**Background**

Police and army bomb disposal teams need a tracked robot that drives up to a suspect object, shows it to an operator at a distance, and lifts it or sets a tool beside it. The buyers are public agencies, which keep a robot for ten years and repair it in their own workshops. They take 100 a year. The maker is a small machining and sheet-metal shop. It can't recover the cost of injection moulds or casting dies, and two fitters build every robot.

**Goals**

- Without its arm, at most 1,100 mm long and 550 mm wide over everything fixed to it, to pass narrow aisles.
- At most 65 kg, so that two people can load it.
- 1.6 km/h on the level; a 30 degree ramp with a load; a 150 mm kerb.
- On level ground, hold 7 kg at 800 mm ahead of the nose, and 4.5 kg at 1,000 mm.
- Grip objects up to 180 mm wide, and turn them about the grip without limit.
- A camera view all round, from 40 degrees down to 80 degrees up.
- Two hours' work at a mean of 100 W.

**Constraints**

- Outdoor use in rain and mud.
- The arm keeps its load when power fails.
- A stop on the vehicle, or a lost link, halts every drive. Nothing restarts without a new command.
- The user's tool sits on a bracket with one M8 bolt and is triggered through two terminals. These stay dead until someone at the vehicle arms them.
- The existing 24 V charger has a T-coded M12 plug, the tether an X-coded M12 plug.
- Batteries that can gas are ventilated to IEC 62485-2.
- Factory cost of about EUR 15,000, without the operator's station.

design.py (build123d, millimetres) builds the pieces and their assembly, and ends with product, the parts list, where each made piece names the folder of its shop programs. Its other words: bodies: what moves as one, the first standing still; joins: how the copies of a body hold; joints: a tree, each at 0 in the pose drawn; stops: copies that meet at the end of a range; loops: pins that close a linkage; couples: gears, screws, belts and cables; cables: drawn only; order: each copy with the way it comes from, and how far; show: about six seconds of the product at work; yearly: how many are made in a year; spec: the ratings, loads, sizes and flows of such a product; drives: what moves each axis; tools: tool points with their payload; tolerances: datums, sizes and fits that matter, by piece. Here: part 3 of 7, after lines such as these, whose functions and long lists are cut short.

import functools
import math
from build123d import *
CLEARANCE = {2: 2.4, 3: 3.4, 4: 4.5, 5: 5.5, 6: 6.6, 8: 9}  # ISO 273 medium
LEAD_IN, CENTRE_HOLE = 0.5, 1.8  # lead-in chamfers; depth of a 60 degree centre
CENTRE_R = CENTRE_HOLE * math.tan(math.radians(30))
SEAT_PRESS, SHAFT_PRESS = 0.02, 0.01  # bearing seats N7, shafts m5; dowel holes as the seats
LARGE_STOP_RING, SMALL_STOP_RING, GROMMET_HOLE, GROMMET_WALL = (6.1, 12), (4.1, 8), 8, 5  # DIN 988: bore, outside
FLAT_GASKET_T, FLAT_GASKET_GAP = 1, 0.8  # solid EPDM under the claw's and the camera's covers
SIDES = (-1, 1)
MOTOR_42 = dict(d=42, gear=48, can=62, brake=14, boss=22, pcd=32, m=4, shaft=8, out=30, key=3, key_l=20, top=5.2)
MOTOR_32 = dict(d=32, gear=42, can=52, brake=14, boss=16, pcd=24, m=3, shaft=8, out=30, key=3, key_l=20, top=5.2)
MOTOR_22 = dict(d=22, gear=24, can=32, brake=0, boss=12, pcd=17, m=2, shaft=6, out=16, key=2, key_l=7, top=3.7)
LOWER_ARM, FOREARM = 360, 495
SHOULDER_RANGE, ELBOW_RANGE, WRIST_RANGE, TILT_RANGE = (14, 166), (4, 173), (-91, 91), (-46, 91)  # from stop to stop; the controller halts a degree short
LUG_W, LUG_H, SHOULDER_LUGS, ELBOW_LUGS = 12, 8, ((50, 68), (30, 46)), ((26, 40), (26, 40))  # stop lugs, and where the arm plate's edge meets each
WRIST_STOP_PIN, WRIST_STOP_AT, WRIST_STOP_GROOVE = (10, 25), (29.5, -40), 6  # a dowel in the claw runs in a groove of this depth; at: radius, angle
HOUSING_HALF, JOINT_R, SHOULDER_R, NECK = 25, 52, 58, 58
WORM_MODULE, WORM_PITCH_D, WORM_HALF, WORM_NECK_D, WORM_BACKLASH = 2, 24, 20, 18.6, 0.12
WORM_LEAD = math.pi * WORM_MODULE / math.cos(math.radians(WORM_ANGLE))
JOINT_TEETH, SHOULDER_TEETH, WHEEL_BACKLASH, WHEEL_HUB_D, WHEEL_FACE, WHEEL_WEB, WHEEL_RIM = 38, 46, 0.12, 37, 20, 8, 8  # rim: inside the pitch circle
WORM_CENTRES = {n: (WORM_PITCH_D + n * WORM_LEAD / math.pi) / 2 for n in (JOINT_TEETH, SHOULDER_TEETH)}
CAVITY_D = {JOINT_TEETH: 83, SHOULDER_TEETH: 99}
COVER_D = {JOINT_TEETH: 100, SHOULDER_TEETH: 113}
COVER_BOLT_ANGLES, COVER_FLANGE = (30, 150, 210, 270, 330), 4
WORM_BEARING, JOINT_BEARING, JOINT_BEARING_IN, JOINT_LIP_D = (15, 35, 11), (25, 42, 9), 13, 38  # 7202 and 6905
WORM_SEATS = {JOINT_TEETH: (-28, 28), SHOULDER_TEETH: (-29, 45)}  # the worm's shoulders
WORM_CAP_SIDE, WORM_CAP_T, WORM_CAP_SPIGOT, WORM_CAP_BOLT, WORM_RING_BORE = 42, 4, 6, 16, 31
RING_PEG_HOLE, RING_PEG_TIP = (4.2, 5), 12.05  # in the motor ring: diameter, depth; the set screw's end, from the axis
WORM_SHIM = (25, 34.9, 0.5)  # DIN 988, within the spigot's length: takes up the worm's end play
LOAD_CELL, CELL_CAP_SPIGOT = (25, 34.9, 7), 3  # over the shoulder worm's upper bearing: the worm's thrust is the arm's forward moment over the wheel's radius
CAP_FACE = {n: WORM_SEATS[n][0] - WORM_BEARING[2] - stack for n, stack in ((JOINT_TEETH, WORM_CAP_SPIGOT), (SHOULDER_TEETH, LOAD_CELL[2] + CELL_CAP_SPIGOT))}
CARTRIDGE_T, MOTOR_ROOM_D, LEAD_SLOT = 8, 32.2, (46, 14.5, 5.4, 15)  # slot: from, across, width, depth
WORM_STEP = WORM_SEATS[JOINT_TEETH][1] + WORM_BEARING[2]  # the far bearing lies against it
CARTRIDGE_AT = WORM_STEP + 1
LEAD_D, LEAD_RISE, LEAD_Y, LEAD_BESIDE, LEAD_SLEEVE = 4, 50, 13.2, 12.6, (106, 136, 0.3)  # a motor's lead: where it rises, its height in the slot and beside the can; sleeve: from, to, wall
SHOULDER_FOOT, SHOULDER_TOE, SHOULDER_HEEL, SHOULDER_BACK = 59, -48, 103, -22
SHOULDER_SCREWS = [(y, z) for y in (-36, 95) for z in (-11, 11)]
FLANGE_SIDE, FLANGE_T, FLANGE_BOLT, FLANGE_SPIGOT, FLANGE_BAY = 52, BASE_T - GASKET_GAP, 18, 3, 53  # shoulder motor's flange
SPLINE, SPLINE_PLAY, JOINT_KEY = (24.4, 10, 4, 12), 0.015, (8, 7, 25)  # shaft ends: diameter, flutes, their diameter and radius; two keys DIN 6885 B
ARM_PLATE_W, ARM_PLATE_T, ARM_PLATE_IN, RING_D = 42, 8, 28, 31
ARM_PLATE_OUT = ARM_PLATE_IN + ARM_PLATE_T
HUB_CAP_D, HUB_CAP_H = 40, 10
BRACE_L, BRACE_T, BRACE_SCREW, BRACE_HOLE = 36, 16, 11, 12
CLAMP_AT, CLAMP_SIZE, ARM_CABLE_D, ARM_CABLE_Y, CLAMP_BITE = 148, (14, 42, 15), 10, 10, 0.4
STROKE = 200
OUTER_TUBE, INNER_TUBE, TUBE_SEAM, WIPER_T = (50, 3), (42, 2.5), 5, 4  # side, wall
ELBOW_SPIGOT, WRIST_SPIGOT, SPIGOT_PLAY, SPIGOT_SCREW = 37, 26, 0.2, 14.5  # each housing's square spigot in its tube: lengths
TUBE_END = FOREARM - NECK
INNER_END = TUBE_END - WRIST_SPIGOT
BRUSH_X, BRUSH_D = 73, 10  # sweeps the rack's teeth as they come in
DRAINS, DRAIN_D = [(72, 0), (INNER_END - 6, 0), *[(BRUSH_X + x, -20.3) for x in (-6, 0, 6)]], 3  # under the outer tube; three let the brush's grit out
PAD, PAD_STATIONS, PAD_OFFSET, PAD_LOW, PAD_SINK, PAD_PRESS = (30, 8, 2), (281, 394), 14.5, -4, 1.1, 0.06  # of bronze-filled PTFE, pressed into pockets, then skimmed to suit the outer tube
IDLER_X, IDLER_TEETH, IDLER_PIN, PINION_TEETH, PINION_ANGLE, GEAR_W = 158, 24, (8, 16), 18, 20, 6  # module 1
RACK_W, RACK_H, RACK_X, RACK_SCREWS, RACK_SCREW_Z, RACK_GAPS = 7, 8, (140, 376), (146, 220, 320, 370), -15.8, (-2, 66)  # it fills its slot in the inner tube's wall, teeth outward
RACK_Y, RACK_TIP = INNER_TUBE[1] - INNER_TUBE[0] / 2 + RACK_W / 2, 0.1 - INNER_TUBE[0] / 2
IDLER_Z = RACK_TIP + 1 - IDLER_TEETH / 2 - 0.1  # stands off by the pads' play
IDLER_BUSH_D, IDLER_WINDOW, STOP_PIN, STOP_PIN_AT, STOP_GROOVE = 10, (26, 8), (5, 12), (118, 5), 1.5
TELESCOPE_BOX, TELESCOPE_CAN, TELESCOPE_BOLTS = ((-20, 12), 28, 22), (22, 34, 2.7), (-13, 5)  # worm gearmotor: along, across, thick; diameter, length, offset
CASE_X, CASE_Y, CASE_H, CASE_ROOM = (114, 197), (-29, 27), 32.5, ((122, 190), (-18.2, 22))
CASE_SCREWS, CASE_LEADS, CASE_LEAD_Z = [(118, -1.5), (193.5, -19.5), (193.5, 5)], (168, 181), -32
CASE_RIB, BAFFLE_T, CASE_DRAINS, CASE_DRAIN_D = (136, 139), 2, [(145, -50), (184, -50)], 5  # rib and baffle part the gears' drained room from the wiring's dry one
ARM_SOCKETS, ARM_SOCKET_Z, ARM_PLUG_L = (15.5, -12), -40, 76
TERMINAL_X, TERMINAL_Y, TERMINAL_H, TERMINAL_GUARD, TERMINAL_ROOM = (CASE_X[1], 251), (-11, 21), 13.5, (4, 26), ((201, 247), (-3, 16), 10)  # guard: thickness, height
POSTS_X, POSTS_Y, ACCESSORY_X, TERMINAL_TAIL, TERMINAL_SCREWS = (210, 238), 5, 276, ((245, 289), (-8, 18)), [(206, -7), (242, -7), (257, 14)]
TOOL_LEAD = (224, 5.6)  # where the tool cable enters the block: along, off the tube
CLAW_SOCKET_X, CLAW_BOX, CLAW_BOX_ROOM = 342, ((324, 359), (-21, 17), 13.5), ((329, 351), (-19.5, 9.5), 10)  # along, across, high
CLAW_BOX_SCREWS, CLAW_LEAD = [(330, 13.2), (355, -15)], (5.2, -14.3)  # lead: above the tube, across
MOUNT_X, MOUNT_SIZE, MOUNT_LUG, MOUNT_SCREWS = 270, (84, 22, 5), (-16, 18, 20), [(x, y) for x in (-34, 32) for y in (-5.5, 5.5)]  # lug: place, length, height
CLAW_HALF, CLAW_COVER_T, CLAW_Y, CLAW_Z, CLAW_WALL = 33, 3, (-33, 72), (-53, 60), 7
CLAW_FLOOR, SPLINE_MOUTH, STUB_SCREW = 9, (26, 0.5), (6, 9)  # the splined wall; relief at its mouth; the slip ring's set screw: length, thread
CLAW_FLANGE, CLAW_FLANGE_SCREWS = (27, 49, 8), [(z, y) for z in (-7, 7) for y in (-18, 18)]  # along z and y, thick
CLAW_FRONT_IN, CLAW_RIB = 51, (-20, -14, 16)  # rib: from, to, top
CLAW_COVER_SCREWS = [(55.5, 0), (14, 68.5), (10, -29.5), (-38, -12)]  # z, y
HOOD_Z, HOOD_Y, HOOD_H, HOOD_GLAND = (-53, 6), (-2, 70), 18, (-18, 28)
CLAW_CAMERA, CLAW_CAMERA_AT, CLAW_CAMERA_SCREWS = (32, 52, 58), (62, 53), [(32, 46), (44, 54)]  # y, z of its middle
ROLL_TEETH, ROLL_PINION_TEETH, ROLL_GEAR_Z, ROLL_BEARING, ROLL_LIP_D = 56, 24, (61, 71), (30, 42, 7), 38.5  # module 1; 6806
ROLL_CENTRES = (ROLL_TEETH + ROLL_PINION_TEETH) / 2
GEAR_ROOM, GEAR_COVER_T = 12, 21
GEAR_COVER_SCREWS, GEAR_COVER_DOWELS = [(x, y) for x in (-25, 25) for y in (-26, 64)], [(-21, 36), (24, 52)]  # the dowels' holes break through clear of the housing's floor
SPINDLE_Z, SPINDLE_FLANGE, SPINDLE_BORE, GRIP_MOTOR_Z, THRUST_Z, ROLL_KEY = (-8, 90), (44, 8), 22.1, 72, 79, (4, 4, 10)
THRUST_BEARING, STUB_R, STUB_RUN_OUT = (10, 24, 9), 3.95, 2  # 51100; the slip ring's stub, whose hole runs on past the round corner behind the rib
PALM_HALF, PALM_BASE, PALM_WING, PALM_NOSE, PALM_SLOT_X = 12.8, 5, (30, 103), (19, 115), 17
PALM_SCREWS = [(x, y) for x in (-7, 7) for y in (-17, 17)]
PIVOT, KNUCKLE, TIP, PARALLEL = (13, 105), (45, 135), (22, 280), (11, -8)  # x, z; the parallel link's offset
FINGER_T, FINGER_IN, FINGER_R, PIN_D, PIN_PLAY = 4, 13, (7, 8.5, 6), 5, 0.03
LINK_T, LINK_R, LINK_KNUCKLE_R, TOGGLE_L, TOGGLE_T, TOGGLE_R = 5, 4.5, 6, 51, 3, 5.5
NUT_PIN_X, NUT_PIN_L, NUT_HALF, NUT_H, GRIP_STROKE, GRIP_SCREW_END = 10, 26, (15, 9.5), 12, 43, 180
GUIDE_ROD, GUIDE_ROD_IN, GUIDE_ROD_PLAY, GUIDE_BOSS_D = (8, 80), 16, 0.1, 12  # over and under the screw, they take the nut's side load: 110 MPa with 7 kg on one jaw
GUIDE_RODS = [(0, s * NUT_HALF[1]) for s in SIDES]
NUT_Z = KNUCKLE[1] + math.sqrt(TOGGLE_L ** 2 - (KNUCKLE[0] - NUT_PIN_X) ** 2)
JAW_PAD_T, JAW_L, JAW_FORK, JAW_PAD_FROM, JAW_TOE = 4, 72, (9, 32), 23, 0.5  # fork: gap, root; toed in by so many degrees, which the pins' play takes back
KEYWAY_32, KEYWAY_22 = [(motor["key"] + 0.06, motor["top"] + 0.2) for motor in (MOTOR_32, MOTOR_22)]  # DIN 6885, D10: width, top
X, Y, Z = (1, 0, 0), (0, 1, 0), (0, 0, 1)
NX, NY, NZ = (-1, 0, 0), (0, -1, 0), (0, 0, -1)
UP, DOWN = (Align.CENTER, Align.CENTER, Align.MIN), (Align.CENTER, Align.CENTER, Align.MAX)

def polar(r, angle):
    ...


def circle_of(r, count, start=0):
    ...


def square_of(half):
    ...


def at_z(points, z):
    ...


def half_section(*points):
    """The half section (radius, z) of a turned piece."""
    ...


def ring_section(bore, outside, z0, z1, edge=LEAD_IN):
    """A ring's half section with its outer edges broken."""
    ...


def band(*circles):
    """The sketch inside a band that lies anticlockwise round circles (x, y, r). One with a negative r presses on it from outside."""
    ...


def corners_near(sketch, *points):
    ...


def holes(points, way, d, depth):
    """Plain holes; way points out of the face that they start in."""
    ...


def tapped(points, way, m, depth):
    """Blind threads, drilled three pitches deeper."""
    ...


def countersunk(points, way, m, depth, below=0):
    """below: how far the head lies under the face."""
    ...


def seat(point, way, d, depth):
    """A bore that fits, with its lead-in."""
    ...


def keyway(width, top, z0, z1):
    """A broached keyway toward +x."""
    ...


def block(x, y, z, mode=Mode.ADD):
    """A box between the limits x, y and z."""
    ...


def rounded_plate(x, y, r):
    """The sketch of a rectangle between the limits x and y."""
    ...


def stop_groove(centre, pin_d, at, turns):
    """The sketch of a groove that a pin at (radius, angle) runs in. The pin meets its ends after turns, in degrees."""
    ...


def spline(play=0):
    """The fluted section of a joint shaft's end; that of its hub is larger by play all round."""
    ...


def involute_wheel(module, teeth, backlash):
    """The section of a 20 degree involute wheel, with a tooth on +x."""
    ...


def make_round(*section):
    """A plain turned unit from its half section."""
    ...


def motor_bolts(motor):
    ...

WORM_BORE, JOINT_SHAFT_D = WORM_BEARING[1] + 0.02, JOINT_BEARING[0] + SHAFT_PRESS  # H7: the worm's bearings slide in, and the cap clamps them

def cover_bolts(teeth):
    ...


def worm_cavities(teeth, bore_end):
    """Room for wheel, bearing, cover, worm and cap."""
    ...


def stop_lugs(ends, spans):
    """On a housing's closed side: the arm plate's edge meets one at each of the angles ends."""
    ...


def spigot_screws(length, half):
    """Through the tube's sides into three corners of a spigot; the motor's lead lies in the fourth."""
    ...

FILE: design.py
def make_joint_housing(end):
    """Of elbow and wrist, before the spigot is cut from its neck, which reaches to end."""
    axis, cap = WORM_CENTRES[JOINT_TEETH], CAP_FACE[JOINT_TEETH]
    low, top = axis - HOUSING_HALF, axis + HOUSING_HALF
    with BuildPart() as housing:
        with BuildSketch() as side:
            Circle(JOINT_R)
            with Locations(((cap + end) / 2, axis)):
                Rectangle(end - cap, 2 * HOUSING_HALF)
            fillet(corners_near(side, (cap, math.sqrt(JOINT_R ** 2 - cap ** 2))), 10.5)
            fillet(corners_near(side, (math.sqrt(JOINT_R ** 2 - low ** 2), low)), 7.5)
            fillet(corners_near(side, (cap, top)), 4)
        extrude(amount=HOUSING_HALF, both=True)
        worm_cavities(JOINT_TEETH, WORM_STEP)
        seat((end, axis, 0), X, MOTOR_ROOM_D, end - WORM_STEP)
        holes([(CARTRIDGE_AT + CARTRIDGE_T / 2, top, 0)], Y, 4, HOUSING_HALF)  # set screw
    return housing.part


def make_spigot_housing(blank, tube, length, thread):
    """The neck's end becomes a square spigot that fits into the tube"""
    side, axis = tube[0] - 2 * tube[1] - SPIGOT_PLAY, WORM_CENTRES[JOINT_TEETH]
    start, across, wide, deep = LEAD_SLOT
    with BuildPart() as housing:
        add(blank)
        with BuildSketch(Plane.YZ.offset(NECK)):
            with Locations((axis, 0)):
                Rectangle(2 * HOUSING_HALF, 2 * HOUSING_HALF)
                RectangleRounded(side, side, 1, mode=Mode.SUBTRACT)
        extrude(amount=length, mode=Mode.SUBTRACT)
        chamfer(housing.faces().sort_by(Axis.X)[-1].outer_wire().edges(), 0.4)
        for way, points in spigot_screws(length, side / 2).items():
            tapped([(x, axis + y, z) for x, y, z in points], way, 4, thread)
        with BuildSketch(Plane.XZ.offset(-axis - HOUSING_HALF)):  # the motor's lead
            with Locations((NECK + length, across)):
                SlotOverall(2 * (NECK + length - start), wide)
        extrude(amount=deep, mode=Mode.SUBTRACT)
    return housing.part


def make_elbow_blank():
    with BuildPart() as housing:
        add(make_joint_housing(NECK + ELBOW_SPIGOT))
        stop_lugs([180 + bend for bend in ELBOW_RANGE], ELBOW_LUGS)
    return housing.part


def make_wrist_blank():
    with BuildPart() as housing:
        add(make_joint_housing(NECK + WRIST_SPIGOT))
        extrude(Plane.XY.offset(HOUSING_HALF) * stop_groove((0, 0), WRIST_STOP_PIN[0], WRIST_STOP_AT, WRIST_RANGE), -WRIST_STOP_GROOVE, mode=Mode.SUBTRACT)
    return housing.part


def make_elbow_housing():
    return make_spigot_housing(make_elbow_blank(), INNER_TUBE, ELBOW_SPIGOT, 6.5)


def make_wrist_housing():
    return make_spigot_housing(make_wrist_blank(), OUTER_TUBE, WRIST_SPIGOT, 8)


def make_lead_seal():
    """Sealant in the slot's mouth, round the motor's lead. About the worm's axis."""
    start, across, wide, _ = LEAD_SLOT
    bend = 3 * LEAD_D
    with BuildPart() as seal:
        with BuildSketch(Plane.XZ.offset(-HOUSING_HALF)):
            with Locations((NECK, across)):
                SlotOverall(2 * (NECK - start), wide)
        extrude(amount=HOUSING_HALF - INNER_TUBE[0] / 2 + INNER_TUBE[1])
        split(bisect_by=Plane.YZ.offset(NECK), keep=Keep.BOTTOM)
        with Locations((LEAD_RISE + bend, LEAD_Y + bend, across)):
            Torus(bend, LEAD_D / 2, mode=Mode.SUBTRACT)
    return seal.part


def make_lead_sleeve():
    """Heat-shrink tube that holds the lead against the motor's can, clear of the sliding tube. The lead lies toward +x."""
    start, end, wall = LEAD_SLEEVE
    loop = lambda more: band((0, 0, MOTOR_32["d"] / 2 - 0.3 + more), (LEAD_BESIDE * math.sqrt(2), 0, LEAD_D / 2 + more))
    with BuildPart() as sleeve:
        extrude(loop(wall), end - start)
        extrude(loop(0), end - start, mode=Mode.SUBTRACT)
    return sleeve.part


def make_shoulder_housing():
    axis, cap = WORM_CENTRES[SHOULDER_TEETH], CAP_FACE[SHOULDER_TEETH]
    back = axis + HOUSING_HALF
    with BuildPart() as housing:
        with BuildSketch() as side:
            Circle(SHOULDER_R)
            Polygon((cap, 0), (0, 0), (0, SHOULDER_TOE), (SHOULDER_FOOT, SHOULDER_TOE), (SHOULDER_FOOT, SHOULDER_HEEL), (SHOULDER_BACK, SHOULDER_HEEL), (SHOULDER_BACK, back), (cap, back), align=None)
            fillet(corners_near(side, (cap, math.sqrt(SHOULDER_R ** 2 - cap ** 2)), (math.sqrt(SHOULDER_R ** 2 - SHOULDER_TOE ** 2), SHOULDER_TOE), (SHOULDER_BACK, back)), 10.5)
            fillet(corners_near(side, (cap, back)), 4)
        extrude(amount=HOUSING_HALF, both=True)
        worm_cavities(SHOULDER_TEETH, SHOULDER_FOOT)
        seat((SHOULDER_FOOT, axis, 0), X, WORM_BORE, 1)
        tapped([(SHOULDER_FOOT, axis + y, z) for y, z in square_of(FLANGE_BOLT)], X, 4, 8)
        tapped([(SHOULDER_FOOT, y, z) for y, z in SHOULDER_SCREWS], X, 6, 16)
        stop_lugs([90 + angle for angle in SHOULDER_RANGE], SHOULDER_LUGS)
    return housing.part


def make_side_cover(teeth):
    race, spigot, flange, lip = (JOINT_BEARING[1] - SEAT_PRESS) / 2, CAVITY_D[teeth] / 2 - 0.02, COVER_FLANGE - HOUSING_HALF, -JOINT_BEARING_IN - JOINT_BEARING[2]
    with BuildPart() as cover:
        revolve(half_section((JOINT_LIP_D / 2, -HOUSING_HALF), (COVER_D[teeth] / 2 - LEAD_IN, -HOUSING_HALF), (COVER_D[teeth] / 2, LEAD_IN - HOUSING_HALF), (COVER_D[teeth] / 2, flange), (spigot, flange),
                             (spigot, -JOINT_BEARING_IN - LEAD_IN), (spigot - LEAD_IN, -JOINT_BEARING_IN), (race + LEAD_IN, -JOINT_BEARING_IN), (race, -JOINT_BEARING_IN - LEAD_IN), (race, lip), (JOINT_LIP_D / 2, lip)), Axis.Z)
        holes(at_z(cover_bolts(teeth), -HOUSING_HALF), NZ, CLEARANCE[4], COVER_FLANGE)
    return cover.part


def make_joint_cover():
    return make_side_cover(JOINT_TEETH)


def make_shoulder_cover():
    return make_side_cover(SHOULDER_TEETH)


WORM_TIP_R, WORM_ROOT_R = WORM_PITCH_D / 2 + WORM_MODULE, WORM_PITCH_D / 2 - 1.25 * WORM_MODULE
WORM_BORE_DEPTH, WORM_KEY_DEPTH = 26, 22.5


def worm_gap(r):
    """Half the width of the worm's groove at radius r."""
    return (WORM_LEAD / 2 + WORM_BACKLASH) / 2 + (r - WORM_PITCH_D / 2) * math.tan(math.radians(20))


def worm_section(teeth, stock=0):
    """stock: left on the journals for grinding."""
    (a, b), journal, neck = WORM_SEATS[teeth], (WORM_BEARING[0] + SHAFT_PRESS) / 2 + stock, WORM_NECK_D / 2
    first, last, bore, bevel, edge = a - WORM_BEARING[2], b + WORM_BEARING[2], MOTOR_32["shaft"] / 2, WORM_TIP_R - neck, LEAD_IN + stock
    return half_section((0, first + CENTRE_HOLE), (CENTRE_R, first), (journal - edge, first), (journal, first + edge), (journal, a), (neck, a), (neck, -WORM_HALF), (WORM_TIP_R, bevel - WORM_HALF), (WORM_TIP_R, WORM_HALF - bevel),
                        (neck, WORM_HALF), (neck, b), (journal, b), (journal, last - edge), (journal - edge, last), (bore + LEAD_IN, last), (bore, last - LEAD_IN), (bore, last - WORM_BORE_DEPTH), (0, last - WORM_BORE_DEPTH))

def make_worm(teeth):
    """Single start, right hand; its groove passes +x at z = 0."""
    outside, end = WORM_TIP_R + 0.5, WORM_SEATS[teeth][1] + WORM_BEARING[2]
    gap = half_section((WORM_ROOT_R, -worm_gap(WORM_ROOT_R)), (outside, -worm_gap(outside)), (outside, worm_gap(outside)), (WORM_ROOT_R, worm_gap(WORM_ROOT_R)))
    turn = Solid.sweep(gap.face(), Edge.make_helix(WORM_LEAD, WORM_LEAD, WORM_PITCH_D / 2), is_frenet=True)
    with BuildPart() as worm:
        revolve(worm_section(teeth), Axis.Z)
        for k in range(-4, 4):
            add(turn.moved(Pos(0, 0, k * WORM_LEAD)), mode=Mode.SUBTRACT)
        keyway(*KEYWAY_32, end - WORM_KEY_DEPTH, end)
    return worm.part


def make_joint_worm():
    return make_worm(JOINT_TEETH)


def make_shoulder_worm():
    return make_worm(SHOULDER_TEETH)


WHEEL_HUB_HALF, WHEEL_KEY_TOP = JOINT_BEARING_IN - 0.05, JOINT_BEARING[0] / 2 + 3.3


def wheel_pitch_r(teeth):
    return WORM_CENTRES[teeth] - WORM_PITCH_D / 2


def wheel_gap(teeth, z):
    """The section at z of the gap that the worm's hob leaves about +x as it rolls round the wheel."""
    pitch_r, centres, hob_r = wheel_pitch_r(teeth), WORM_CENTRES[teeth], WORM_TIP_R + WORM_MODULE / 4
    root = centres - math.sqrt(hob_r ** 2 - z ** 2)
    tip = pitch_r + 1.7 * WORM_MODULE

    def flank(r, way):
        """The farthest that any point of the hob's thread comes round at radius r."""
        angles = []
        for k in range(41):
            h = root + (r - root) * k / 40
            u, w = centres - h, math.sqrt(max(r ** 2 - h ** 2, 0))
            half = WORM_LEAD / 2 - worm_gap(math.hypot(u, z)) + (WORM_BACKLASH + WHEEL_BACKLASH) / 2
            angles.append((way * WORM_LEAD * math.atan2(z, u) / (2 * math.pi) + half) / pitch_r + abs(math.asin(w / r) - w / pitch_r))
        return Vector(*polar(r, way * math.degrees(max(angles))), z)

    left, right = [[flank(root + (tip - root) * f, way) for f in (0, 0.06, 0.2, 0.45, 0.7, 1)] for way in SIDES]
    return Wire([Edge.make_spline(left), Edge.make_line(left[-1], right[-1]), Edge.make_spline(right[::-1]), Edge.make_line(right[0], left[0])])


def make_worm_wheel(teeth):
    """Throated: it wraps the worm and bears on lines. A tooth stands on +x."""
    pitch_r, half, hub, web = wheel_pitch_r(teeth), WHEEL_FACE / 2, WHEEL_HUB_D / 2, WHEEL_WEB / 2
    side = [(pitch_r + 1.5 * WORM_MODULE, half), (pitch_r - WHEEL_RIM, half), (pitch_r - WHEEL_RIM - 1, web), (hub, web), (hub, WHEEL_HUB_HALF), (0, WHEEL_HUB_HALF)]
    gap = Solid.make_loft([wheel_gap(teeth, (half + 0.1) * k / 3) for k in range(-3, 4)])
    with BuildPart() as wheel:
        with BuildSketch(Plane.XZ):
            Polygon(*side, *[(r, -z) for r, z in side[::-1]], align=None)
            with Locations((WORM_CENTRES[teeth], 0)):
                Circle(WORM_PITCH_D / 2 - WORM_MODULE, mode=Mode.SUBTRACT)  # the throat
        revolve(axis=Axis.Z)
        for s in SIDES:
            seat((0, 0, s * WHEEL_HUB_HALF), (0, 0, s), JOINT_SHAFT_D + 0.02, WHEEL_HUB_HALF)
        Box(2 * WHEEL_KEY_TOP, JOINT_KEY[0], 2 * WHEEL_HUB_HALF, mode=Mode.SUBTRACT)  # two keyways
        for first in (0, 1):
            with PolarLocations(0, teeth // 2, 360 * (first + 0.5) / teeth):
                add(gap, mode=Mode.SUBTRACT)
    return wheel.part


def make_joint_wheel():
    return make_worm_wheel(JOINT_TEETH)


def make_shoulder_wheel():
    return make_worm_wheel(SHOULDER_TEETH)


def bearing_spigot(z0, z1):
    """A plug that enters the worm's bore; its end is recessed, so that its rim bears on the outer ring only."""
    r, way = WORM_BORE / 2 - 0.02, math.copysign(LEAD_IN, z1 - z0)
    revolve(half_section((WORM_RING_BORE / 2, z1), (r - LEAD_IN, z1), (r, z1 - way), (r, z0), (0, z0), (0, z1 - 2 * way), (WORM_RING_BORE / 2, z1 - 2 * way)), Axis.Z)


def cap_plate():
    with BuildSketch() as plate:
        RectangleRounded(WORM_CAP_SIDE, WORM_CAP_SIDE, 5)
        with Locations(*square_of(WORM_CAP_BOLT)):
            Circle(CLEARANCE[4] / 2, mode=Mode.SUBTRACT)
    return plate.sketch


def make_worm_cap():
    with BuildPart() as cap:
        extrude(cap_plate(), WORM_CAP_T)
        bearing_spigot(0, WORM_SHIM[2] - WORM_CAP_SPIGOT)
    return cap.part


def make_cell_cap():
    """The shoulder's worm cap: it bears on the load cell, whose lead leaves through its middle."""
    with BuildPart() as cap:
        extrude(cap_plate(), WORM_CAP_T)
        revolve(ring_section(LOAD_CELL[0], WORM_BORE - 0.04, WORM_SHIM[2] - CELL_CAP_SPIGOT, WORM_CAP_T / 2), Axis.Z)
        Cylinder(LOAD_CELL[0] / 2, GROMMET_WALL - WORM_CAP_T, align=DOWN)
        holes([(0, 0, WORM_CAP_T)], Z, GROMMET_HOLE, GROMMET_WALL)
    return cap.part


def make_motor_ring():
    """Carries a 32 mm gearmotor, whose face lies on z = 0, in the housing's spigot."""
    outside = MOTOR_ROOM_D - 0.05
    with BuildPart() as ring:
        revolve(ring_section(MOTOR_32["boss"] + 0.1, outside, 0, CARTRIDGE_T, 0.3), Axis.Z)
        countersunk(at_z(motor_bolts(MOTOR_32), CARTRIDGE_T), Z, 3, CARTRIDGE_T)
        d, depth = RING_PEG_HOLE  # the set screw bottoms in it and takes the motor's torque
        drilled = half_section((0, 0), (d / 2, 0), (d / 2, 0.3 * d - depth), (0, -depth))
        add(Plane(origin=(-outside / 2, 0, CARTRIDGE_T / 2), z_dir=NX) * Solid.revolve(drilled.face(), 360, Axis.Z), mode=Mode.SUBTRACT)
    return ring.part


def make_shoulder_flange():
    top = FLANGE_T + FLANGE_SPIGOT
    with BuildPart() as flange:
        with BuildSketch():
            RectangleRounded(FLANGE_SIDE, FLANGE_SIDE, 5)
        extrude(amount=FLANGE_T)
        bearing_spigot(FLANGE_T, top)
        holes([(0, 0, 0)], NZ, MOTOR_42["boss"] + 0.1, top)
        countersunk(at_z(square_of(FLANGE_BOLT), 0), NZ, 4, FLANGE_T)
        holes(at_z(FLANGE_MOTOR_BOLTS, top), Z, CLEARANCE[4], top)
        holes(at_z(FLANGE_MOTOR_BOLTS, top), Z, 8, FLANGE_SPIGOT + FLANGE_SINK)
    return flange.part


FLANGE_MOTOR_BOLTS, FLANGE_SINK = circle_of(MOTOR_42["pcd"] / 2, 4), 2.5
SHAFT_END, SHAFT_KEY_FLOOR = ARM_PLATE_OUT - 0.3, JOINT_BEARING[0] / 2 - 4
WRIST_SHAFT_END, WRIST_SHAFT_HEAD = ARM_PLATE_IN + CLAW_FLOOR, -HOUSING_HALF - 1


def shaft_end(end):
    """The half section of a shaft's end, before it is fluted."""
    r = SPLINE[0] / 2
    return [(JOINT_SHAFT_D / 2, ARM_PLATE_IN - 0.3), (r, ARM_PLATE_IN), (r, end - LEAD_IN), (r - LEAD_IN, end), (0, end)]


def flute(way, end):
    """Makes a spline of a shaft's end."""
    _, count, flute_d, flute_r = SPLINE
    holes(at_z(circle_of(flute_r, count, 180 / count), way * end), (0, 0, way), flute_d, end - ARM_PLATE_IN)


def key_seat(key, floor, z, side=1):
    with BuildSketch(Plane.YZ.offset(side * floor)) as pocket:
        with Locations((0, z)):
            SlotOverall(key[2], key[0], rotation=90)
    extrude(pocket.sketch, side * key[1], mode=Mode.SUBTRACT)


def joint_key_seats():
    """Their round ends lie beyond the square-ended keys."""
    width, high, length = JOINT_KEY
    for s in SIDES:
        key_seat((width, high, length + width), SHAFT_KEY_FLOOR, 0, s)


def joint_shaft_section():
    half = shaft_end(SHAFT_END)
    return half_section(*half, *[(r, -z) for r, z in half[::-1]])


def make_joint_shaft():
    with BuildPart() as shaft:
        revolve(joint_shaft_section(), Axis.Z)
        for s in SIDES:
            flute(s, SHAFT_END)
            tapped([(0, 0, s * SHAFT_END)], (0, 0, s), 8, 18)
        joint_key_seats()
    return shaft.part


def wrist_shaft_section():
    head, bore = -JOINT_BEARING_IN - JOINT_BEARING[2], CLEARANCE[8] / 2
    return half_section((bore, WRIST_SHAFT_HEAD), (RING_D / 2 - 1, WRIST_SHAFT_HEAD), (RING_D / 2, -HOUSING_HALF), (RING_D / 2, head), (JOINT_SHAFT_D / 2, head), *shaft_end(WRIST_SHAFT_END)[:-1], (bore, WRIST_SHAFT_END))


def make_wrist_shaft():
    """Its head lies toward -z. The claw's screw goes through it from there."""
    with BuildPart() as shaft:
        revolve(wrist_shaft_section(), Axis.Z)
        flute(1, WRIST_SHAFT_END)
        joint_key_seats()
    return shaft.part


def make_joint_ring():
    with BuildPart() as ring:
        revolve(ring_section(JOINT_BEARING[0] + 0.2, RING_D, JOINT_BEARING_IN + JOINT_BEARING[2], ARM_PLATE_IN - 0.1, 0.3), Axis.Z)
    return ring.part


def make_hub_cap():
    with BuildPart() as cap:
        with BuildSketch(Plane.XZ) as section:
            Rectangle(HUB_CAP_D / 2, HUB_CAP_H, align=(Align.MIN, Align.MIN))
            fillet(corners_near(section, (HUB_CAP_D / 2, HUB_CAP_H)), 7)
        revolve(axis=Axis.Z)
        countersunk([(0, 0, HUB_CAP_H)], Z, 8, HUB_CAP_H)
    return cap.part


# ---------------------------------------------------------------- lower arm: x from the shoulder to the elbow
BRACE_POINTS = [(LOWER_ARM / 2 + s * BRACE_SCREW, 0) for s in SIDES]


def make_arm_plate():
    with BuildPart() as plate:
        with BuildSketch():
            with Locations((LOWER_ARM / 2, 0)):
                SlotCenterToCenter(LOWER_ARM, ARM_PLATE_W)
            with Locations((0, 0), (LOWER_ARM, 0)):
                add(spline(SPLINE_PLAY), mode=Mode.SUBTRACT)
        extrude(amount=ARM_PLATE_T)
        countersunk(at_z(BRACE_POINTS, ARM_PLATE_T), Z, 6, ARM_PLATE_T)
        holes([(CLAMP_AT, 0, ARM_PLATE_T)], Z, 5, ARM_PLATE_T)
    return plate.part


def make_arm_brace():
    with BuildPart() as brace:
        Box(BRACE_L, BRACE_T, 2 * ARM_PLATE_IN)
        holes([(0, BRACE_T / 2, 0)], Y, BRACE_HOLE, BRACE_T)
        for s in SIDES:
            tapped([(k * BRACE_SCREW, 0, s * ARM_PLATE_IN) for k in SIDES], (0, 0, s), 6, 14)
    return brace.part


def make_cable_clamp():
    long, wide, high = CLAMP_SIZE
    with BuildPart() as clamp:
        with BuildSketch(Plane.YZ) as face:
            Rectangle(wide, high, align=(Align.CENTER, Align.MIN))
            fillet(face.vertices().group_by(Axis.Y)[-1], 6)
            with Locations((-ARM_CABLE_Y, 0), (ARM_CABLE_Y, 0)):
                SlotOverall(2 * (ARM_CABLE_D - CLAMP_BITE), ARM_CABLE_D, rotation=90, mode=Mode.SUBTRACT)
        extrude(amount=long / 2, both=True)
        holes([(0, 0, high)], Z, CLEARANCE[5], high)
    return clamp.part


# ---------------------------------------------------------------- forearm: x from the elbow along the tubes' axis, y up, z to the right
PAD_ROWS = {0: (PAD_LOW, PAD_OFFSET), 90: (-PAD_OFFSET, PAD_OFFSET), 180: (-PAD_LOW, -PAD_OFFSET), 270: (-PAD_OFFSET, PAD_OFFSET)}  # at the sides the lower row lies above the rack
PAD_PLACES = [Rot(turn, 0, 0) * Pos(x, across, INNER_TUBE[0] / 2 - PAD_SINK) for x in PAD_STATIONS for turn, rows in PAD_ROWS.items() for across in rows]
TUBE_SIDE = OUTER_TUBE[0] / 2
ELBOW_SCREWS = spigot_screws(ELBOW_SPIGOT, INNER_TUBE[0] / 2)
WRIST_SCREWS = {(0, 0, -way[2]): [(FOREARM - x, y, -z) for x, y, z in points] for way, points in spigot_screws(WRIST_SPIGOT, TUBE_SIDE).items()}
GEAR_CENTRES = (IDLER_TEETH + PINION_TEETH) / 2
PINION_X, PINION_Z = IDLER_X + polar(GEAR_CENTRES, PINION_ANGLE)[0], IDLER_Z - polar(GEAR_CENTRES, PINION_ANGLE)[1]
TELESCOPE_FACE, CASE_FLOOR = RACK_Y + GEAR_W / 2 + 0.3 + BAFFLE_T, PINION_Z - TELESCOPE_BOX[1] / 2  # the gearmotor's face, and the side that it lies on
TELESCOPE_SCREWS = [(PINION_X + x, TELESCOPE_FACE + TELESCOPE_BOX[2] / 2, -TUBE_SIDE - CASE_H) for x in TELESCOPE_BOLTS]
STOP_PIN_TIP = STOP_GROOVE - 0.2 - INNER_TUBE[0] / 2
TOOL_INLET = (TOOL_LEAD[0], TERMINAL_Y[1], -TUBE_SIDE - TOOL_LEAD[1])


def tube_section(side, wall):
    with BuildSketch() as section:
        RectangleRounded(side, side, 0.8)
        Rectangle(side - 2 * wall, side - 2 * wall, mode=Mode.SUBTRACT)
    return section.sketch


def make_inner_tube():
    """Closed all round: the rack fills its slot, and the other cuts are blind."""
    side, wall = INNER_TUBE
    with BuildPart() as tube:
        extrude(Plane.YZ.offset(NECK) * tube_section(side, wall), INNER_END - NECK)
        with BuildSketch(*[Plane(place) for place in PAD_PLACES]):
            SlotOverall(*PAD[:2])
        extrude(amount=PAD[2], mode=Mode.SUBTRACT)
        with BuildSketch(Plane.XY.offset(-side / 2)):
            with Locations((sum(RACK_X) / 2, RACK_Y + 0.05)):
                SlotOverall(RACK_X[1] - RACK_X[0] + 0.2, RACK_W + 0.1)
        extrude(amount=wall, mode=Mode.SUBTRACT)
        with BuildSketch(Plane.XY.offset(-side / 2)):  # the wiper's tongue runs in this groove, and the stop pin meets its end
            with Locations((NECK, STOP_PIN_AT[1])):
                SlotCenterToCenter(2 * (STOP_PIN_AT[0] + STROKE - 0.2 - NECK), STOP_PIN[0] + 0.4)
        extrude(amount=STOP_GROOVE, mode=Mode.SUBTRACT)
        countersunk([(x, -side / 2, RACK_SCREW_Z) for x in RACK_SCREWS], NY, 3, wall)
        for way, points in ELBOW_SCREWS.items():
            countersunk(points, way, 4, wall)
    return tube.part


def make_outer_tube():
    side, wall = OUTER_TUBE
    with BuildPart() as tube:
        extrude(Plane.YZ.offset(NECK + TUBE_SEAM) * tube_section(side, wall), TUBE_END - NECK - TUBE_SEAM)
        with BuildSketch(Plane.XY.offset(-TUBE_SIDE)):  # under the case
            with Locations((IDLER_X, RACK_Y)):
                RectangleRounded(*IDLER_WINDOW, 3.2)
        extrude(amount=wall, mode=Mode.SUBTRACT)
        holes([(*STOP_PIN_AT, -TUBE_SIDE)], NZ, STOP_PIN[0] + 0.2, wall)
        holes(at_z(CASE_SCREWS + TERMINAL_SCREWS, -TUBE_SIDE), NZ, 3, wall)
        holes([(MOUNT_X + x, TUBE_SIDE, z) for x, z in MOUNT_SCREWS] + [(x, TUBE_SIDE, z) for x, z in CLAW_BOX_SCREWS], Y, 3, wall)
        holes([(x, -TUBE_SIDE, z) for x, z in DRAINS], NY, DRAIN_D, wall)
        holes([(BRUSH_X, RACK_Y, -TUBE_SIDE)], NZ, BRUSH_D, wall)
        for way, points in WRIST_SCREWS.items():
            countersunk(points, way, 4, wall)
    return tube.part


def make_tube_wiper():
    """On the outer tube's mouth; its lip lies on the inner tube, and its tongue fills the stop's groove."""
    with BuildPart() as wiper:
        with BuildSketch():
            RectangleRounded(OUTER_TUBE[0], OUTER_TUBE[0], 0.8)
            RectangleRounded(INNER_TUBE[0] - 0.2, INNER_TUBE[0] - 0.2, 0.7, mode=Mode.SUBTRACT)
            with Locations((STOP_PIN_AT[1], INNER_TUBE[0] / 2)):
                Rectangle(STOP_PIN[0] + 0.4, 2 * STOP_GROOVE + 0.2)
        extrude(amount=WIPER_T)
    return wiper.part


def make_rack_brush():
    """Its ferrule fills a hole in the outer tube's wall. The bristles reach the roots of the rack's teeth; here they lie bent on the inner tube."""
    ferrule, wall, tip = BRUSH_D / 2 - 0.05, OUTER_TUBE[1], (OUTER_TUBE[0] - INNER_TUBE[0]) / 2
    return make_round((0, 0), (ferrule, 0), (ferrule, wall), (RACK_W / 2, wall), (RACK_W / 2, tip), (0, tip))


def make_slide_pad():
    with BuildPart() as pad:
        with BuildSketch():
            SlotOverall(PAD[0] + PAD_PRESS, PAD[1] + PAD_PRESS)
        extrude(amount=PAD[2])
        chamfer(pad.edges().group_by(Axis.Z)[-1], 0.3)  # leads the outer tube on
    return pad.part


RACK_BACKLASH = 0.1


def make_rack():
    """Module 1, its tips on z = 0; a gap lies under the idler when the telescope is closed."""
    half = lambda depth: math.pi / 4 + RACK_BACKLASH / 2 - depth * math.tan(math.radians(20))
    with BuildPart() as rack:
        with BuildSketch():
            with Locations((sum(RACK_X) / 2, 0)):
                SlotOverall(RACK_X[1] - RACK_X[0], RACK_W)
        extrude(amount=RACK_H)
        with BuildSketch(Plane.XZ):
            with Locations(*[(IDLER_X + k * math.pi, 1) for k in range(RACK_GAPS[0], RACK_GAPS[1] + 1)]):
                Polygon((-half(-1), -1), (half(-1), -1), (half(1.25), 1.25), (-half(1.25), 1.25), align=None)
        extrude(amount=RACK_W, both=True, mode=Mode.SUBTRACT)
        holes([(x, -RACK_W / 2, RACK_SCREW_Z - RACK_TIP) for x in RACK_SCREWS], NY, 3, RACK_W)
    return rack.part


SPUR_BACKLASH = 0.08


def make_spur_gear(teeth, z, bore, key, hub=None):
    """Module 1, between the limits z; key: width and top of the keyway, if it has one; hub: diameter and limits."""
    with BuildPart() as gear:
        extrude(Plane.XY.offset(z[0]) * involute_wheel(1, teeth, SPUR_BACKLASH), z[1] - z[0], dir=Z)
        if hub:
            z = hub[1]
            with Locations((0, 0, z[0])):
                Cylinder(hub[0] / 2, z[1] - z[0], align=UP)
            seat((0, 0, z[1]), Z, bore, 1)
        seat((0, 0, z[0]), NZ, bore, z[1] - z[0])
        if key:
            keyway(*key, *z)
    return gear.part


PINION_KEY, ROLL_PINION_KEY, ROLL_GEAR_KEY = (2, 5), KEYWAY_32, (ROLL_KEY[0], ROLL_BEARING[0] / 2 + 2)


def make_telescope_pinion():
    return make_spur_gear(PINION_TEETH, (-GEAR_W / 2, GEAR_W / 2), 8, PINION_KEY)


def make_telescope_idler():
    return make_spur_gear(IDLER_TEETH, (-GEAR_W / 2, GEAR_W / 2), IDLER_BUSH_D, None)


def make_telescope_case():
    """On the outer tube's left side, bedded in sealant. It holds the telescope's gearmotor, and both arm cables end in it."""
    seat_plane, (room_x, room_y) = Plane.XY.offset(-TUBE_SIDE), CASE_ROOM
    with BuildPart() as case:
        extrude(seat_plane * rounded_plate(CASE_X, CASE_Y, 4), -CASE_H)
        with BuildSketch(seat_plane):
            add(rounded_plate(room_x, (TELESCOPE_FACE, room_y[1]), 3.2))
            add(rounded_plate((room_x[0], CASE_RIB[0]), room_y, 3.2))
            add(rounded_plate((CASE_RIB[1], room_x[1]), room_y, 3.2))
        extrude(amount=CASE_FLOOR + TUBE_SIDE, mode=Mode.SUBTRACT)
        holes([(x, CASE_Y[0], z) for x, z in CASE_DRAINS], NY, CASE_DRAIN_D, room_y[0] - CASE_Y[0])
        holes(at_z(CASE_SCREWS, -TUBE_SIDE - CASE_H), NZ, CLEARANCE[3], CASE_H)
        countersunk(TELESCOPE_SCREWS, NZ, 3, CASE_H)
        holes([(*STOP_PIN_AT, -TUBE_SIDE)], Z, STOP_PIN[0] - SEAT_PRESS, STOP_PIN[1] - TUBE_SIDE - STOP_PIN_TIP)
        holes([(IDLER_X, CASE_Y[0], IDLER_Z)], NY, IDLER_PIN[0] - SEAT_PRESS, room_y[0] - CASE_Y[0])
        holes([(CASE_X[0], y, ARM_SOCKET_Z) for y in ARM_SOCKETS], NX, 12, room_x[0] - CASE_X[0] + 4)
        holes([(x, CASE_Y[1], CASE_LEAD_Z) for x in CASE_LEADS], Y, GROMMET_HOLE, CASE_Y[1] - room_y[1])
    return case.part


def make_case_baffle():
    """On the gearmotor's face, about its shaft; y points to the tube. Its edges are bedded in the case's sealant."""
    with BuildPart() as baffle:
        extrude(rounded_plate((CASE_RIB[1] + 0.2 - PINION_X, CASE_ROOM[0][1] - 0.2 - PINION_X), (CASE_FLOOR + 0.2 - PINION_Z, -TUBE_SIDE - 0.2 - PINION_Z), 0.5), BAFFLE_T)
        holes([(0, 0, BAFFLE_T)], Z, 10.5, BAFFLE_T)
    return baffle.part


def make_terminal_block():
    """On the outer tube's left side, bedded in sealant. Only the tool cable enters it. Its tail carries the accessory socket; two cheeks guard the posts."""
    seat_plane, (room_x, room_y, room_h), (cheek, guard), top = Plane.XY.offset(-TUBE_SIDE), TERMINAL_ROOM, TERMINAL_GUARD, -TUBE_SIDE - TERMINAL_H
    with BuildPart() as body:
        with BuildSketch(seat_plane) as outline:
            add(rounded_plate(TERMINAL_X, TERMINAL_Y, 1))
            add(rounded_plate(*TERMINAL_TAIL, 5))
            fillet(corners_near(outline, *[(TERMINAL_X[1], y) for y in TERMINAL_TAIL[1]]), 1.8)
        extrude(amount=-TERMINAL_H)
        for x in (TERMINAL_X[0], TERMINAL_X[1] - cheek):
            extrude(seat_plane * rounded_plate((x, x + cheek), TERMINAL_Y, 1), -guard)
        with BuildSketch(seat_plane):  # room for lugs, nuts and leads
            add(rounded_plate(room_x, room_y, 2.7))
            add(rounded_plate((room_x[1] - 6, ACCESSORY_X + 7), (POSTS_Y - 5.5, POSTS_Y + 5.5), 2.7))
        extrude(amount=-room_h, mode=Mode.SUBTRACT)
        holes([TOOL_INLET], Y, GROMMET_HOLE, GROMMET_WALL)
        holes([(x, POSTS_Y, top) for x in POSTS_X], NZ, CLEARANCE[4], TERMINAL_H)
        holes([(ACCESSORY_X, POSTS_Y, top)], NZ, 8, TERMINAL_H)
        holes(at_z(TERMINAL_SCREWS, top), NZ, CLEARANCE[3], TERMINAL_H)
    return body.part


def make_socket_box():
    """On the outer tube's top, bedded in sealant: the claw's socket is wired in it. Its seat is z = 0, and y points to the left."""
    with BuildPart() as box:
        for (along, across, high), r, mode in ((CLAW_BOX, 4, Mode.ADD), (CLAW_BOX_ROOM, 2.7, Mode.SUBTRACT)):
            extrude(rounded_plate(along, [-z for z in across], r), high, mode=mode)
        holes([(CLAW_SOCKET_X, 0, CLAW_BOX[2])], Z, 16, CLAW_BOX[2])
        holes([(x, -z, CLAW_BOX[2]) for x, z in CLAW_BOX_SCREWS], Z, CLEARANCE[3], CLAW_BOX[2])
        holes([(CLAW_BOX[0][0], -CLAW_LEAD[1], CLAW_LEAD[0])], NX, GROMMET_HOLE, 8)
    return box.part


def make_tool_mount():
    (long, wide, thick), (x, lug, high) = MOUNT_SIZE, MOUNT_LUG
    with BuildPart() as mount:
        with BuildSketch():
            RectangleRounded(long, wide, 5)
        extrude(amount=thick)
        block((x - lug / 2, x + lug / 2), (-wide / 2, wide / 2), (thick, high))
        holes([(x, wide / 2, (thick + high) / 2)], Y, 8, wide)  # M8 for a tool's bracket
        holes(at_z(MOUNT_SCREWS, thick), Z, CLEARANCE[3], thick)
    return mount.part


# ---------------------------------------------------------------- claw
CLAW_SIDE = Plane(origin=(0, 0, 0), x_dir=Z, z_dir=NX)  # sketches in z and y
CLAW_OPEN = CLAW_HALF - CLAW_COVER_T
CLAW_RIM = CLAW_OPEN - FLAT_GASKET_GAP
WRIST_STOP = (ARM_PLATE_IN - HOUSING_HALF + WRIST_STOP_GROOVE - 0.5, polar(*WRIST_STOP_AT)[1], -polar(*WRIST_STOP_AT)[0])  # how far the dowel stands out; its y and z
HOOD_HOLE, HOOD_WALL = (CLAW_HALF + HOOD_H / 3, sum(HOOD_Y) / 2, HOOD_Z[0]), 5
ROLL_BEARINGS_Z = (CLAW_Z[1] - ROLL_BEARING[2], CLAW_Z[1] + GEAR_ROOM)
STUB_Z = sum(CLAW_RIB[:2]) / 2


def claw_outline():
    with BuildSketch() as outline:
        with Locations((sum(CLAW_Z) / 2, sum(CLAW_Y) / 2)):
            Rectangle(CLAW_Z[1] - CLAW_Z[0], CLAW_Y[1] - CLAW_Y[0])
        fillet(corners_near(outline, (CLAW_Z[0], CLAW_Y[0])), 40)
        fillet(corners_near(outline, (CLAW_Z[0], CLAW_Y[1])), 16)
    return outline.sketch


def claw_room():
    (rib_back, rib_front, rib_top), top = CLAW_RIB, CLAW_Y[1] - CLAW_WALL
    with BuildSketch() as room:
        add(rounded_plate((CLAW_Z[0] + CLAW_WALL, CLAW_FRONT_IN), (rib_top, top), 7.5))
        add(rounded_plate((rib_front, CLAW_FRONT_IN), (CLAW_Y[0] + CLAW_WALL, top), 7.5))
        add(rounded_plate((rib_back - 16, rib_back), (-8, top), 7.5))
    return room.sketch


def make_claw_gasket():
    with BuildPart() as gasket:
        extrude(claw_outline() - claw_room(), FLAT_GASKET_T)
        holes(at_z(CLAW_COVER_SCREWS, FLAT_GASKET_T), Z, CLEARANCE[3], FLAT_GASKET_T)
    return gasket.part


def make_claw_housing():
    rib_back, rib_front, _ = CLAW_RIB
    with BuildPart() as housing:
        extrude(CLAW_SIDE.offset(-CLAW_RIM) * claw_outline(), CLAW_RIM + CLAW_HALF)
        extrude(CLAW_SIDE.offset(-CLAW_RIM) * claw_room(), CLAW_RIM + CLAW_HALF - CLAW_FLOOR, mode=Mode.SUBTRACT)
        extrude(CLAW_SIDE.offset(CLAW_HALF) * spline(SPLINE_PLAY), -CLAW_FLOOR, mode=Mode.SUBTRACT)
        holes([(-CLAW_HALF, 0, 0)], NX, *SPLINE_MOUTH)
        holes([(-CLAW_HALF, y, z) for z, y in CLAW_FLANGE_SCREWS], NX, 4, CLAW_FLOOR)
        holes([(-CLAW_HALF, *WRIST_STOP[1:])], NX, WRIST_STOP_PIN[0] - SEAT_PRESS, WRIST_STOP_PIN[1] - WRIST_STOP[0])
        tapped([(CLAW_RIM, y, z) for z, y in CLAW_COVER_SCREWS], X, 3, 7)
        front, wall = CLAW_Z[1], CLAW_Z[1] - CLAW_FRONT_IN
        seat((0, 0, front), Z, ROLL_BEARING[1] - SEAT_PRESS, ROLL_BEARING[2])
        holes([(0, 0, front)], Z, ROLL_LIP_D, wall + 0.5)
        holes([(0, 0, rib_front)], Z, 8, rib_front - rib_back + STUB_RUN_OUT)  # the slip ring's stub
        holes([(CLAW_RIM, 0, STUB_Z)], X, 3, CLAW_RIM)
        holes([(CLAW_RIM, 0, STUB_Z)], X, CLEARANCE[3], CLAW_RIM - STUB_R - STUB_SCREW[1])
        holes([(0, ROLL_CENTRES, front)], Z, MOTOR_32["boss"] + 0.1, wall)
        block((0, CLAW_RIM), (ROLL_CENTRES - 4.3, ROLL_CENTRES + 4.3), (CLAW_FRONT_IN, front), Mode.SUBTRACT)  # lets the motor's shaft in
        countersunk([(x, ROLL_CENTRES + y, front) for x, y in motor_bolts(MOTOR_32)], Z, 3, wall)
        tapped(at_z(GEAR_COVER_SCREWS, front), Z, 4, 5.5)
        holes(at_z(GEAR_COVER_DOWELS, front), Z, 4 - SEAT_PRESS, wall)
    return housing.part


def make_claw_flange():
    """Screwed into the housing over the spline. The screw through the wrist shaft draws it onto the shaft's end, steel on steel."""
    long, wide, thick = CLAW_FLANGE
    with BuildPart() as flange:
        with BuildSketch():
            RectangleRounded(long, wide, 6.5)
        extrude(amount=thick)
        holes([(0, 0, thick)], Z, 8, thick)
        countersunk(at_z(CLAW_FLANGE_SCREWS, thick), Z, 4, thick)
    return flange.part


def make_gear_cover():
    back, front = CLAW_Z[1], CLAW_Z[1] + GEAR_COVER_T
    with BuildPart() as cover:
        extrude(Plane.XY.offset(back) * rounded_plate((-CLAW_HALF, CLAW_HALF), CLAW_Y, 5), GEAR_COVER_T)
        with BuildSketch(Plane.XY.offset(back)) as room:
            Circle(ROLL_TEETH / 2 + 2)
            with Locations((0, ROLL_CENTRES)):
                Circle(ROLL_PINION_TEETH / 2 + 3)
            fillet(corners_near(room, *[(s * 10, ROLL_TEETH / 2) for s in SIDES]), 3)
        extrude(amount=GEAR_ROOM, mode=Mode.SUBTRACT)
        seat((0, 0, ROLL_BEARINGS_Z[1]), NZ, ROLL_BEARING[1] - SEAT_PRESS, ROLL_BEARING[2])
        holes([(0, 0, front)], Z, ROLL_LIP_D, GEAR_COVER_T)
        holes(at_z(GEAR_COVER_SCREWS, front), Z, CLEARANCE[4], GEAR_COVER_T)
        holes(at_z(GEAR_COVER_SCREWS, front), Z, 8, 5)
        holes(at_z(GEAR_COVER_DOWELS, back), NZ, 4.03, 8)
    return cover.part


def make_claw_cover():
    with BuildPart() as cover:
        extrude(CLAW_SIDE.offset(-CLAW_HALF) * claw_outline(), CLAW_COVER_T)
        extrude(CLAW_SIDE.offset(-CLAW_HALF) * rounded_plate(HOOD_Z, HOOD_Y, 22), -HOOD_H)
        fillet(cover.edges().group_by(Axis.X)[-1], 5)
        room = rounded_plate((HOOD_Z[0] + HOOD_WALL, HOOD_Z[1] - 3), (HOOD_Y[0] + 3, HOOD_Y[1] - HOOD_WALL), 18)
        extrude(CLAW_SIDE.offset(-CLAW_OPEN) * room, -HOOD_H - CLAW_COVER_T + 4, mode=Mode.SUBTRACT)
        holes([(CLAW_HALF, y, z) for z, y in CLAW_COVER_SCREWS + CLAW_CAMERA_SCREWS], X, CLEARANCE[3] + 0.2, CLAW_COVER_T)
        holes([(CLAW_HALF + HOOD_H, HOOD_GLAND[1], HOOD_GLAND[0])], X, 12.4, 4)
        holes([HOOD_HOLE], NZ, GROMMET_HOLE, HOOD_WALL)  # the claw's cable
    return cover.part


RING_GROOVE = (28.6, 1.2)  # spiral retaining ring for a 30 mm shaft
SPINDLE_WEB, SPINDLE_KEY_FLOOR = 3, ROLL_BEARING[0] / 2 - 2.2


def spindle_section():
    (back, front), (flange_d, flange_t), r, groove = SPINDLE_Z, SPINDLE_FLANGE, (ROLL_BEARING[0] + SHAFT_PRESS) / 2, ROLL_BEARINGS_Z[0]
    shoulder, race, bore, boss = ROLL_BEARINGS_Z[1] + ROLL_BEARING[2], THRUST_BEARING[1] / 2 + 0.03, SPINDLE_BORE / 2, MOTOR_22["boss"] / 2 + 0.05
    tail = ROLL_BEARING[0] / 2 - 0.1  # the bearings slide over it to their seats
    return half_section((bore + LEAD_IN, back), (tail - LEAD_IN, back), (tail, back + LEAD_IN), (tail, groove - 5), (r, groove - 3), (r, groove - RING_GROOVE[1] - 0.1),
                        (RING_GROOVE[0] / 2, groove - RING_GROOVE[1] - 0.1), (RING_GROOVE[0] / 2, groove), (r, groove),
                        (r, shoulder), (r + 1, shoulder), (r + 1, front - flange_t), (flange_d / 2, front - flange_t), (flange_d / 2, front), (race + LEAD_IN, front), (race, front - LEAD_IN), (race, THRUST_Z),
                        (10.75, THRUST_Z), (10.75, GRIP_MOTOR_Z + SPINDLE_WEB), (boss, GRIP_MOTOR_Z + SPINDLE_WEB), (boss, GRIP_MOTOR_Z), (bore, GRIP_MOTOR_Z), (bore, back + LEAD_IN))


def make_roll_spindle():
    with BuildPart() as spindle:
        revolve(spindle_section(), Axis.Z)
        key_seat(ROLL_KEY, SPINDLE_KEY_FLOOR, sum(ROLL_GEAR_Z) / 2)
        holes(at_z(motor_bolts(MOTOR_22), GRIP_MOTOR_Z + SPINDLE_WEB), Z, CLEARANCE[2], SPINDLE_WEB)
        holes(at_z(PALM_SCREWS, SPINDLE_Z[1]), Z, 4, SPINDLE_FLANGE[1])
    return spindle.part


ROLL_GEAR_HUB = (38, (CLAW_Z[1] + 0.1, ROLL_BEARINGS_Z[1] - 0.1))

def make_roll_gear():
    return make_spur_gear(ROLL_TEETH, ROLL_GEAR_Z, ROLL_BEARING[0] + SHAFT_PRESS + 0.02, ROLL_GEAR_KEY, ROLL_GEAR_HUB)


def make_roll_pinion():
    return make_spur_gear(ROLL_PINION_TEETH, ROLL_GEAR_Z, MOTOR_32["shaft"], ROLL_PINION_KEY)


COLLAR_Z, COLLAR_D, GRIP_BORE_DEPTH, GRIP_KEY_DEPTH = (THRUST_Z + THRUST_BEARING[2], THRUST_Z + THRUST_BEARING[2] + 4), 18, 13, 10.5
GRIP_SCREW_FROM, GRIP_THREAD_FROM = GRIP_MOTOR_Z + SPINDLE_WEB + 2, PALM_NOSE[1] - 2
LINK_PIVOT, LINK_TIP = [(x + PARALLEL[0], z + PARALLEL[1]) for x, z in (PIVOT, TIP)]


def make_palm():
    foot = SPINDLE_Z[1]
    with BuildPart() as palm:
        with BuildSketch(Plane.XY.offset(foot)) as base:
            Circle(SPINDLE_FLANGE[0] / 2)
            RectangleRounded(2 * PALM_WING[0], 2 * PALM_HALF, 2)
            reach = math.sqrt((SPINDLE_FLANGE[0] / 2) ** 2 - PALM_HALF ** 2)
            fillet(corners_near(base, *[(a * reach, b * PALM_HALF) for a in SIDES for b in SIDES]), 5.5)
        extrude(amount=PALM_BASE)
        for half, top in (PALM_WING, PALM_NOSE):
            with BuildSketch(Plane.XY.offset(foot)) as step:
                RectangleRounded(2 * half, 2 * PALM_HALF, 2)
                with Locations(*GUIDE_RODS):
                    Circle(GUIDE_BOSS_D / 2)
                fillet(corners_near(step, *[(a * GUIDE_BOSS_D / 2, b * PALM_HALF) for a in SIDES for b in SIDES]), 3.2)
            extrude(amount=top - foot)
        for point in at_z(GUIDE_RODS, PALM_NOSE[1]):
            seat(point, Z, GUIDE_ROD[0] - SEAT_PRESS, GUIDE_ROD_IN)
        with Locations((0, 0, foot)):
            Cylinder(THRUST_BEARING[1] / 2, 1.5, align=DOWN)  # pilot
        holes([(0, 0, foot - 1.5)], NZ, COLLAR_D + 1, COLLAR_Z[1] + 0.2 - foot + 1.5)
        holes([(0, 0, PALM_NOSE[1])], Z, 8.2, PALM_NOSE[1] - foot)
        with BuildSketch(Plane.XY.offset(foot)):
            with Locations(*[(s * PALM_WING[0], 0) for s in SIDES]):
                SlotOverall(2 * (PALM_WING[0] - PALM_SLOT_X), LINK_T + 0.4)
        extrude(amount=PALM_NOSE[1] - foot, mode=Mode.SUBTRACT)
        holes(at_z(PALM_SCREWS, foot + PALM_BASE), Z, CLEARANCE[4], PALM_BASE)
        for (x, z), d in ((PIVOT, PIN_D + PIN_PLAY), (LINK_PIVOT, PIN_D - SEAT_PRESS)):
            holes([(s * x, PALM_HALF, z) for s in SIDES], Y, d, 2 * PALM_HALF)
    return palm.part


def grip_screw_section():
    journal, bore, start = (THRUST_BEARING[0] + SHAFT_PRESS) / 2, MOTOR_22["shaft"] / 2, GRIP_SCREW_FROM
    return half_section((bore + 0.3, start), (journal - 0.3, start), (journal, start + 0.3), (journal, COLLAR_Z[0]), (COLLAR_D / 2, COLLAR_Z[0]), (COLLAR_D / 2, COLLAR_Z[1]), (4, COLLAR_Z[1]),
                        (4, GRIP_SCREW_END - 0.8), (3.2, GRIP_SCREW_END), (CENTRE_R, GRIP_SCREW_END), (0, GRIP_SCREW_END - CENTRE_HOLE), (0, start + GRIP_BORE_DEPTH), (bore, start + GRIP_BORE_DEPTH), (bore, start + 0.3))


def make_grip_screw():
    with BuildPart() as screw:
        revolve(grip_screw_section(), Axis.Z)
        keyway(*KEYWAY_22, GRIP_SCREW_FROM, GRIP_SCREW_FROM + GRIP_KEY_DEPTH)
    return screw.part


NUT_SLEEVE = NUT_Z - GRIP_STROKE - PALM_NOSE[1]  # from the pins back to the face that stops on the palm
NUT_NECK = (15, 10.6)  # passes between the guide rods


def make_grip_nut():
    with BuildPart() as nut:
        with BuildSketch():
            RectangleRounded(2 * NUT_HALF[0], 2 * NUT_HALF[1], 2)
            with Locations(*GUIDE_RODS):
                Circle((GUIDE_ROD[0] + GUIDE_ROD_PLAY) / 2, mode=Mode.SUBTRACT)
        extrude(amount=NUT_H / 2, both=True)
        with BuildSketch():
            SlotOverall(*NUT_NECK)
        extrude(amount=-NUT_SLEEVE)
        holes([(0, 0, NUT_H / 2)], Z, 8, NUT_H + NUT_SLEEVE)
        holes([(s * NUT_PIN_X, NUT_HALF[1], 0) for s in SIDES], Y, PIN_D + PIN_PLAY, 2 * NUT_HALF[1])
    return nut.part


def make_bent_link(radii, thick, eyes, bore, throat=0):
    """A flat link from the pivot over the knuckle to the tip, in the claw's x and z."""
    a, b, c = [(*p, r) for p, r in zip((PIVOT, KNUCKLE, TIP), radii)]
    with BuildPart() as link:
        with BuildSketch() as side:
            add(band(a, b))
            add(band(b, c))
            if throat:
                fillet(corners_near(side, (KNUCKLE[0] - 2 * radii[1], KNUCKLE[1])), throat)
        extrude(amount=thick)
        holes(at_z(eyes, thick), Z, bore, thick)
    return link.part


def make_finger_plate():
    return make_bent_link(FINGER_R, FINGER_T, (PIVOT, KNUCKLE, TIP), PIN_D - SEAT_PRESS)


def make_parallel_link():
    return make_bent_link((LINK_R, LINK_KNUCKLE_R, LINK_R), LINK_T, (PIVOT, TIP), PIN_D + PIN_PLAY, throat=8)


def make_toggle_link():
    with BuildPart() as link:
        with BuildSketch():
            with Locations((TOGGLE_L / 2, 0)):
                SlotCenterToCenter(TOGGLE_L, 2 * TOGGLE_R)
        extrude(amount=TOGGLE_T / 2, both=True)
        holes([(0, 0, TOGGLE_T / 2)], Z, PIN_D - SEAT_PRESS, TOGGLE_T)
        holes([(TOGGLE_L, 0, TOGGLE_T / 2)], Z, PIN_D + PIN_PLAY, TOGGLE_T)
    return link.part


JAW_FACE, JAW_HEEL, JAW_THROAT = JAW_PAD_T - TIP[0], -14, 20
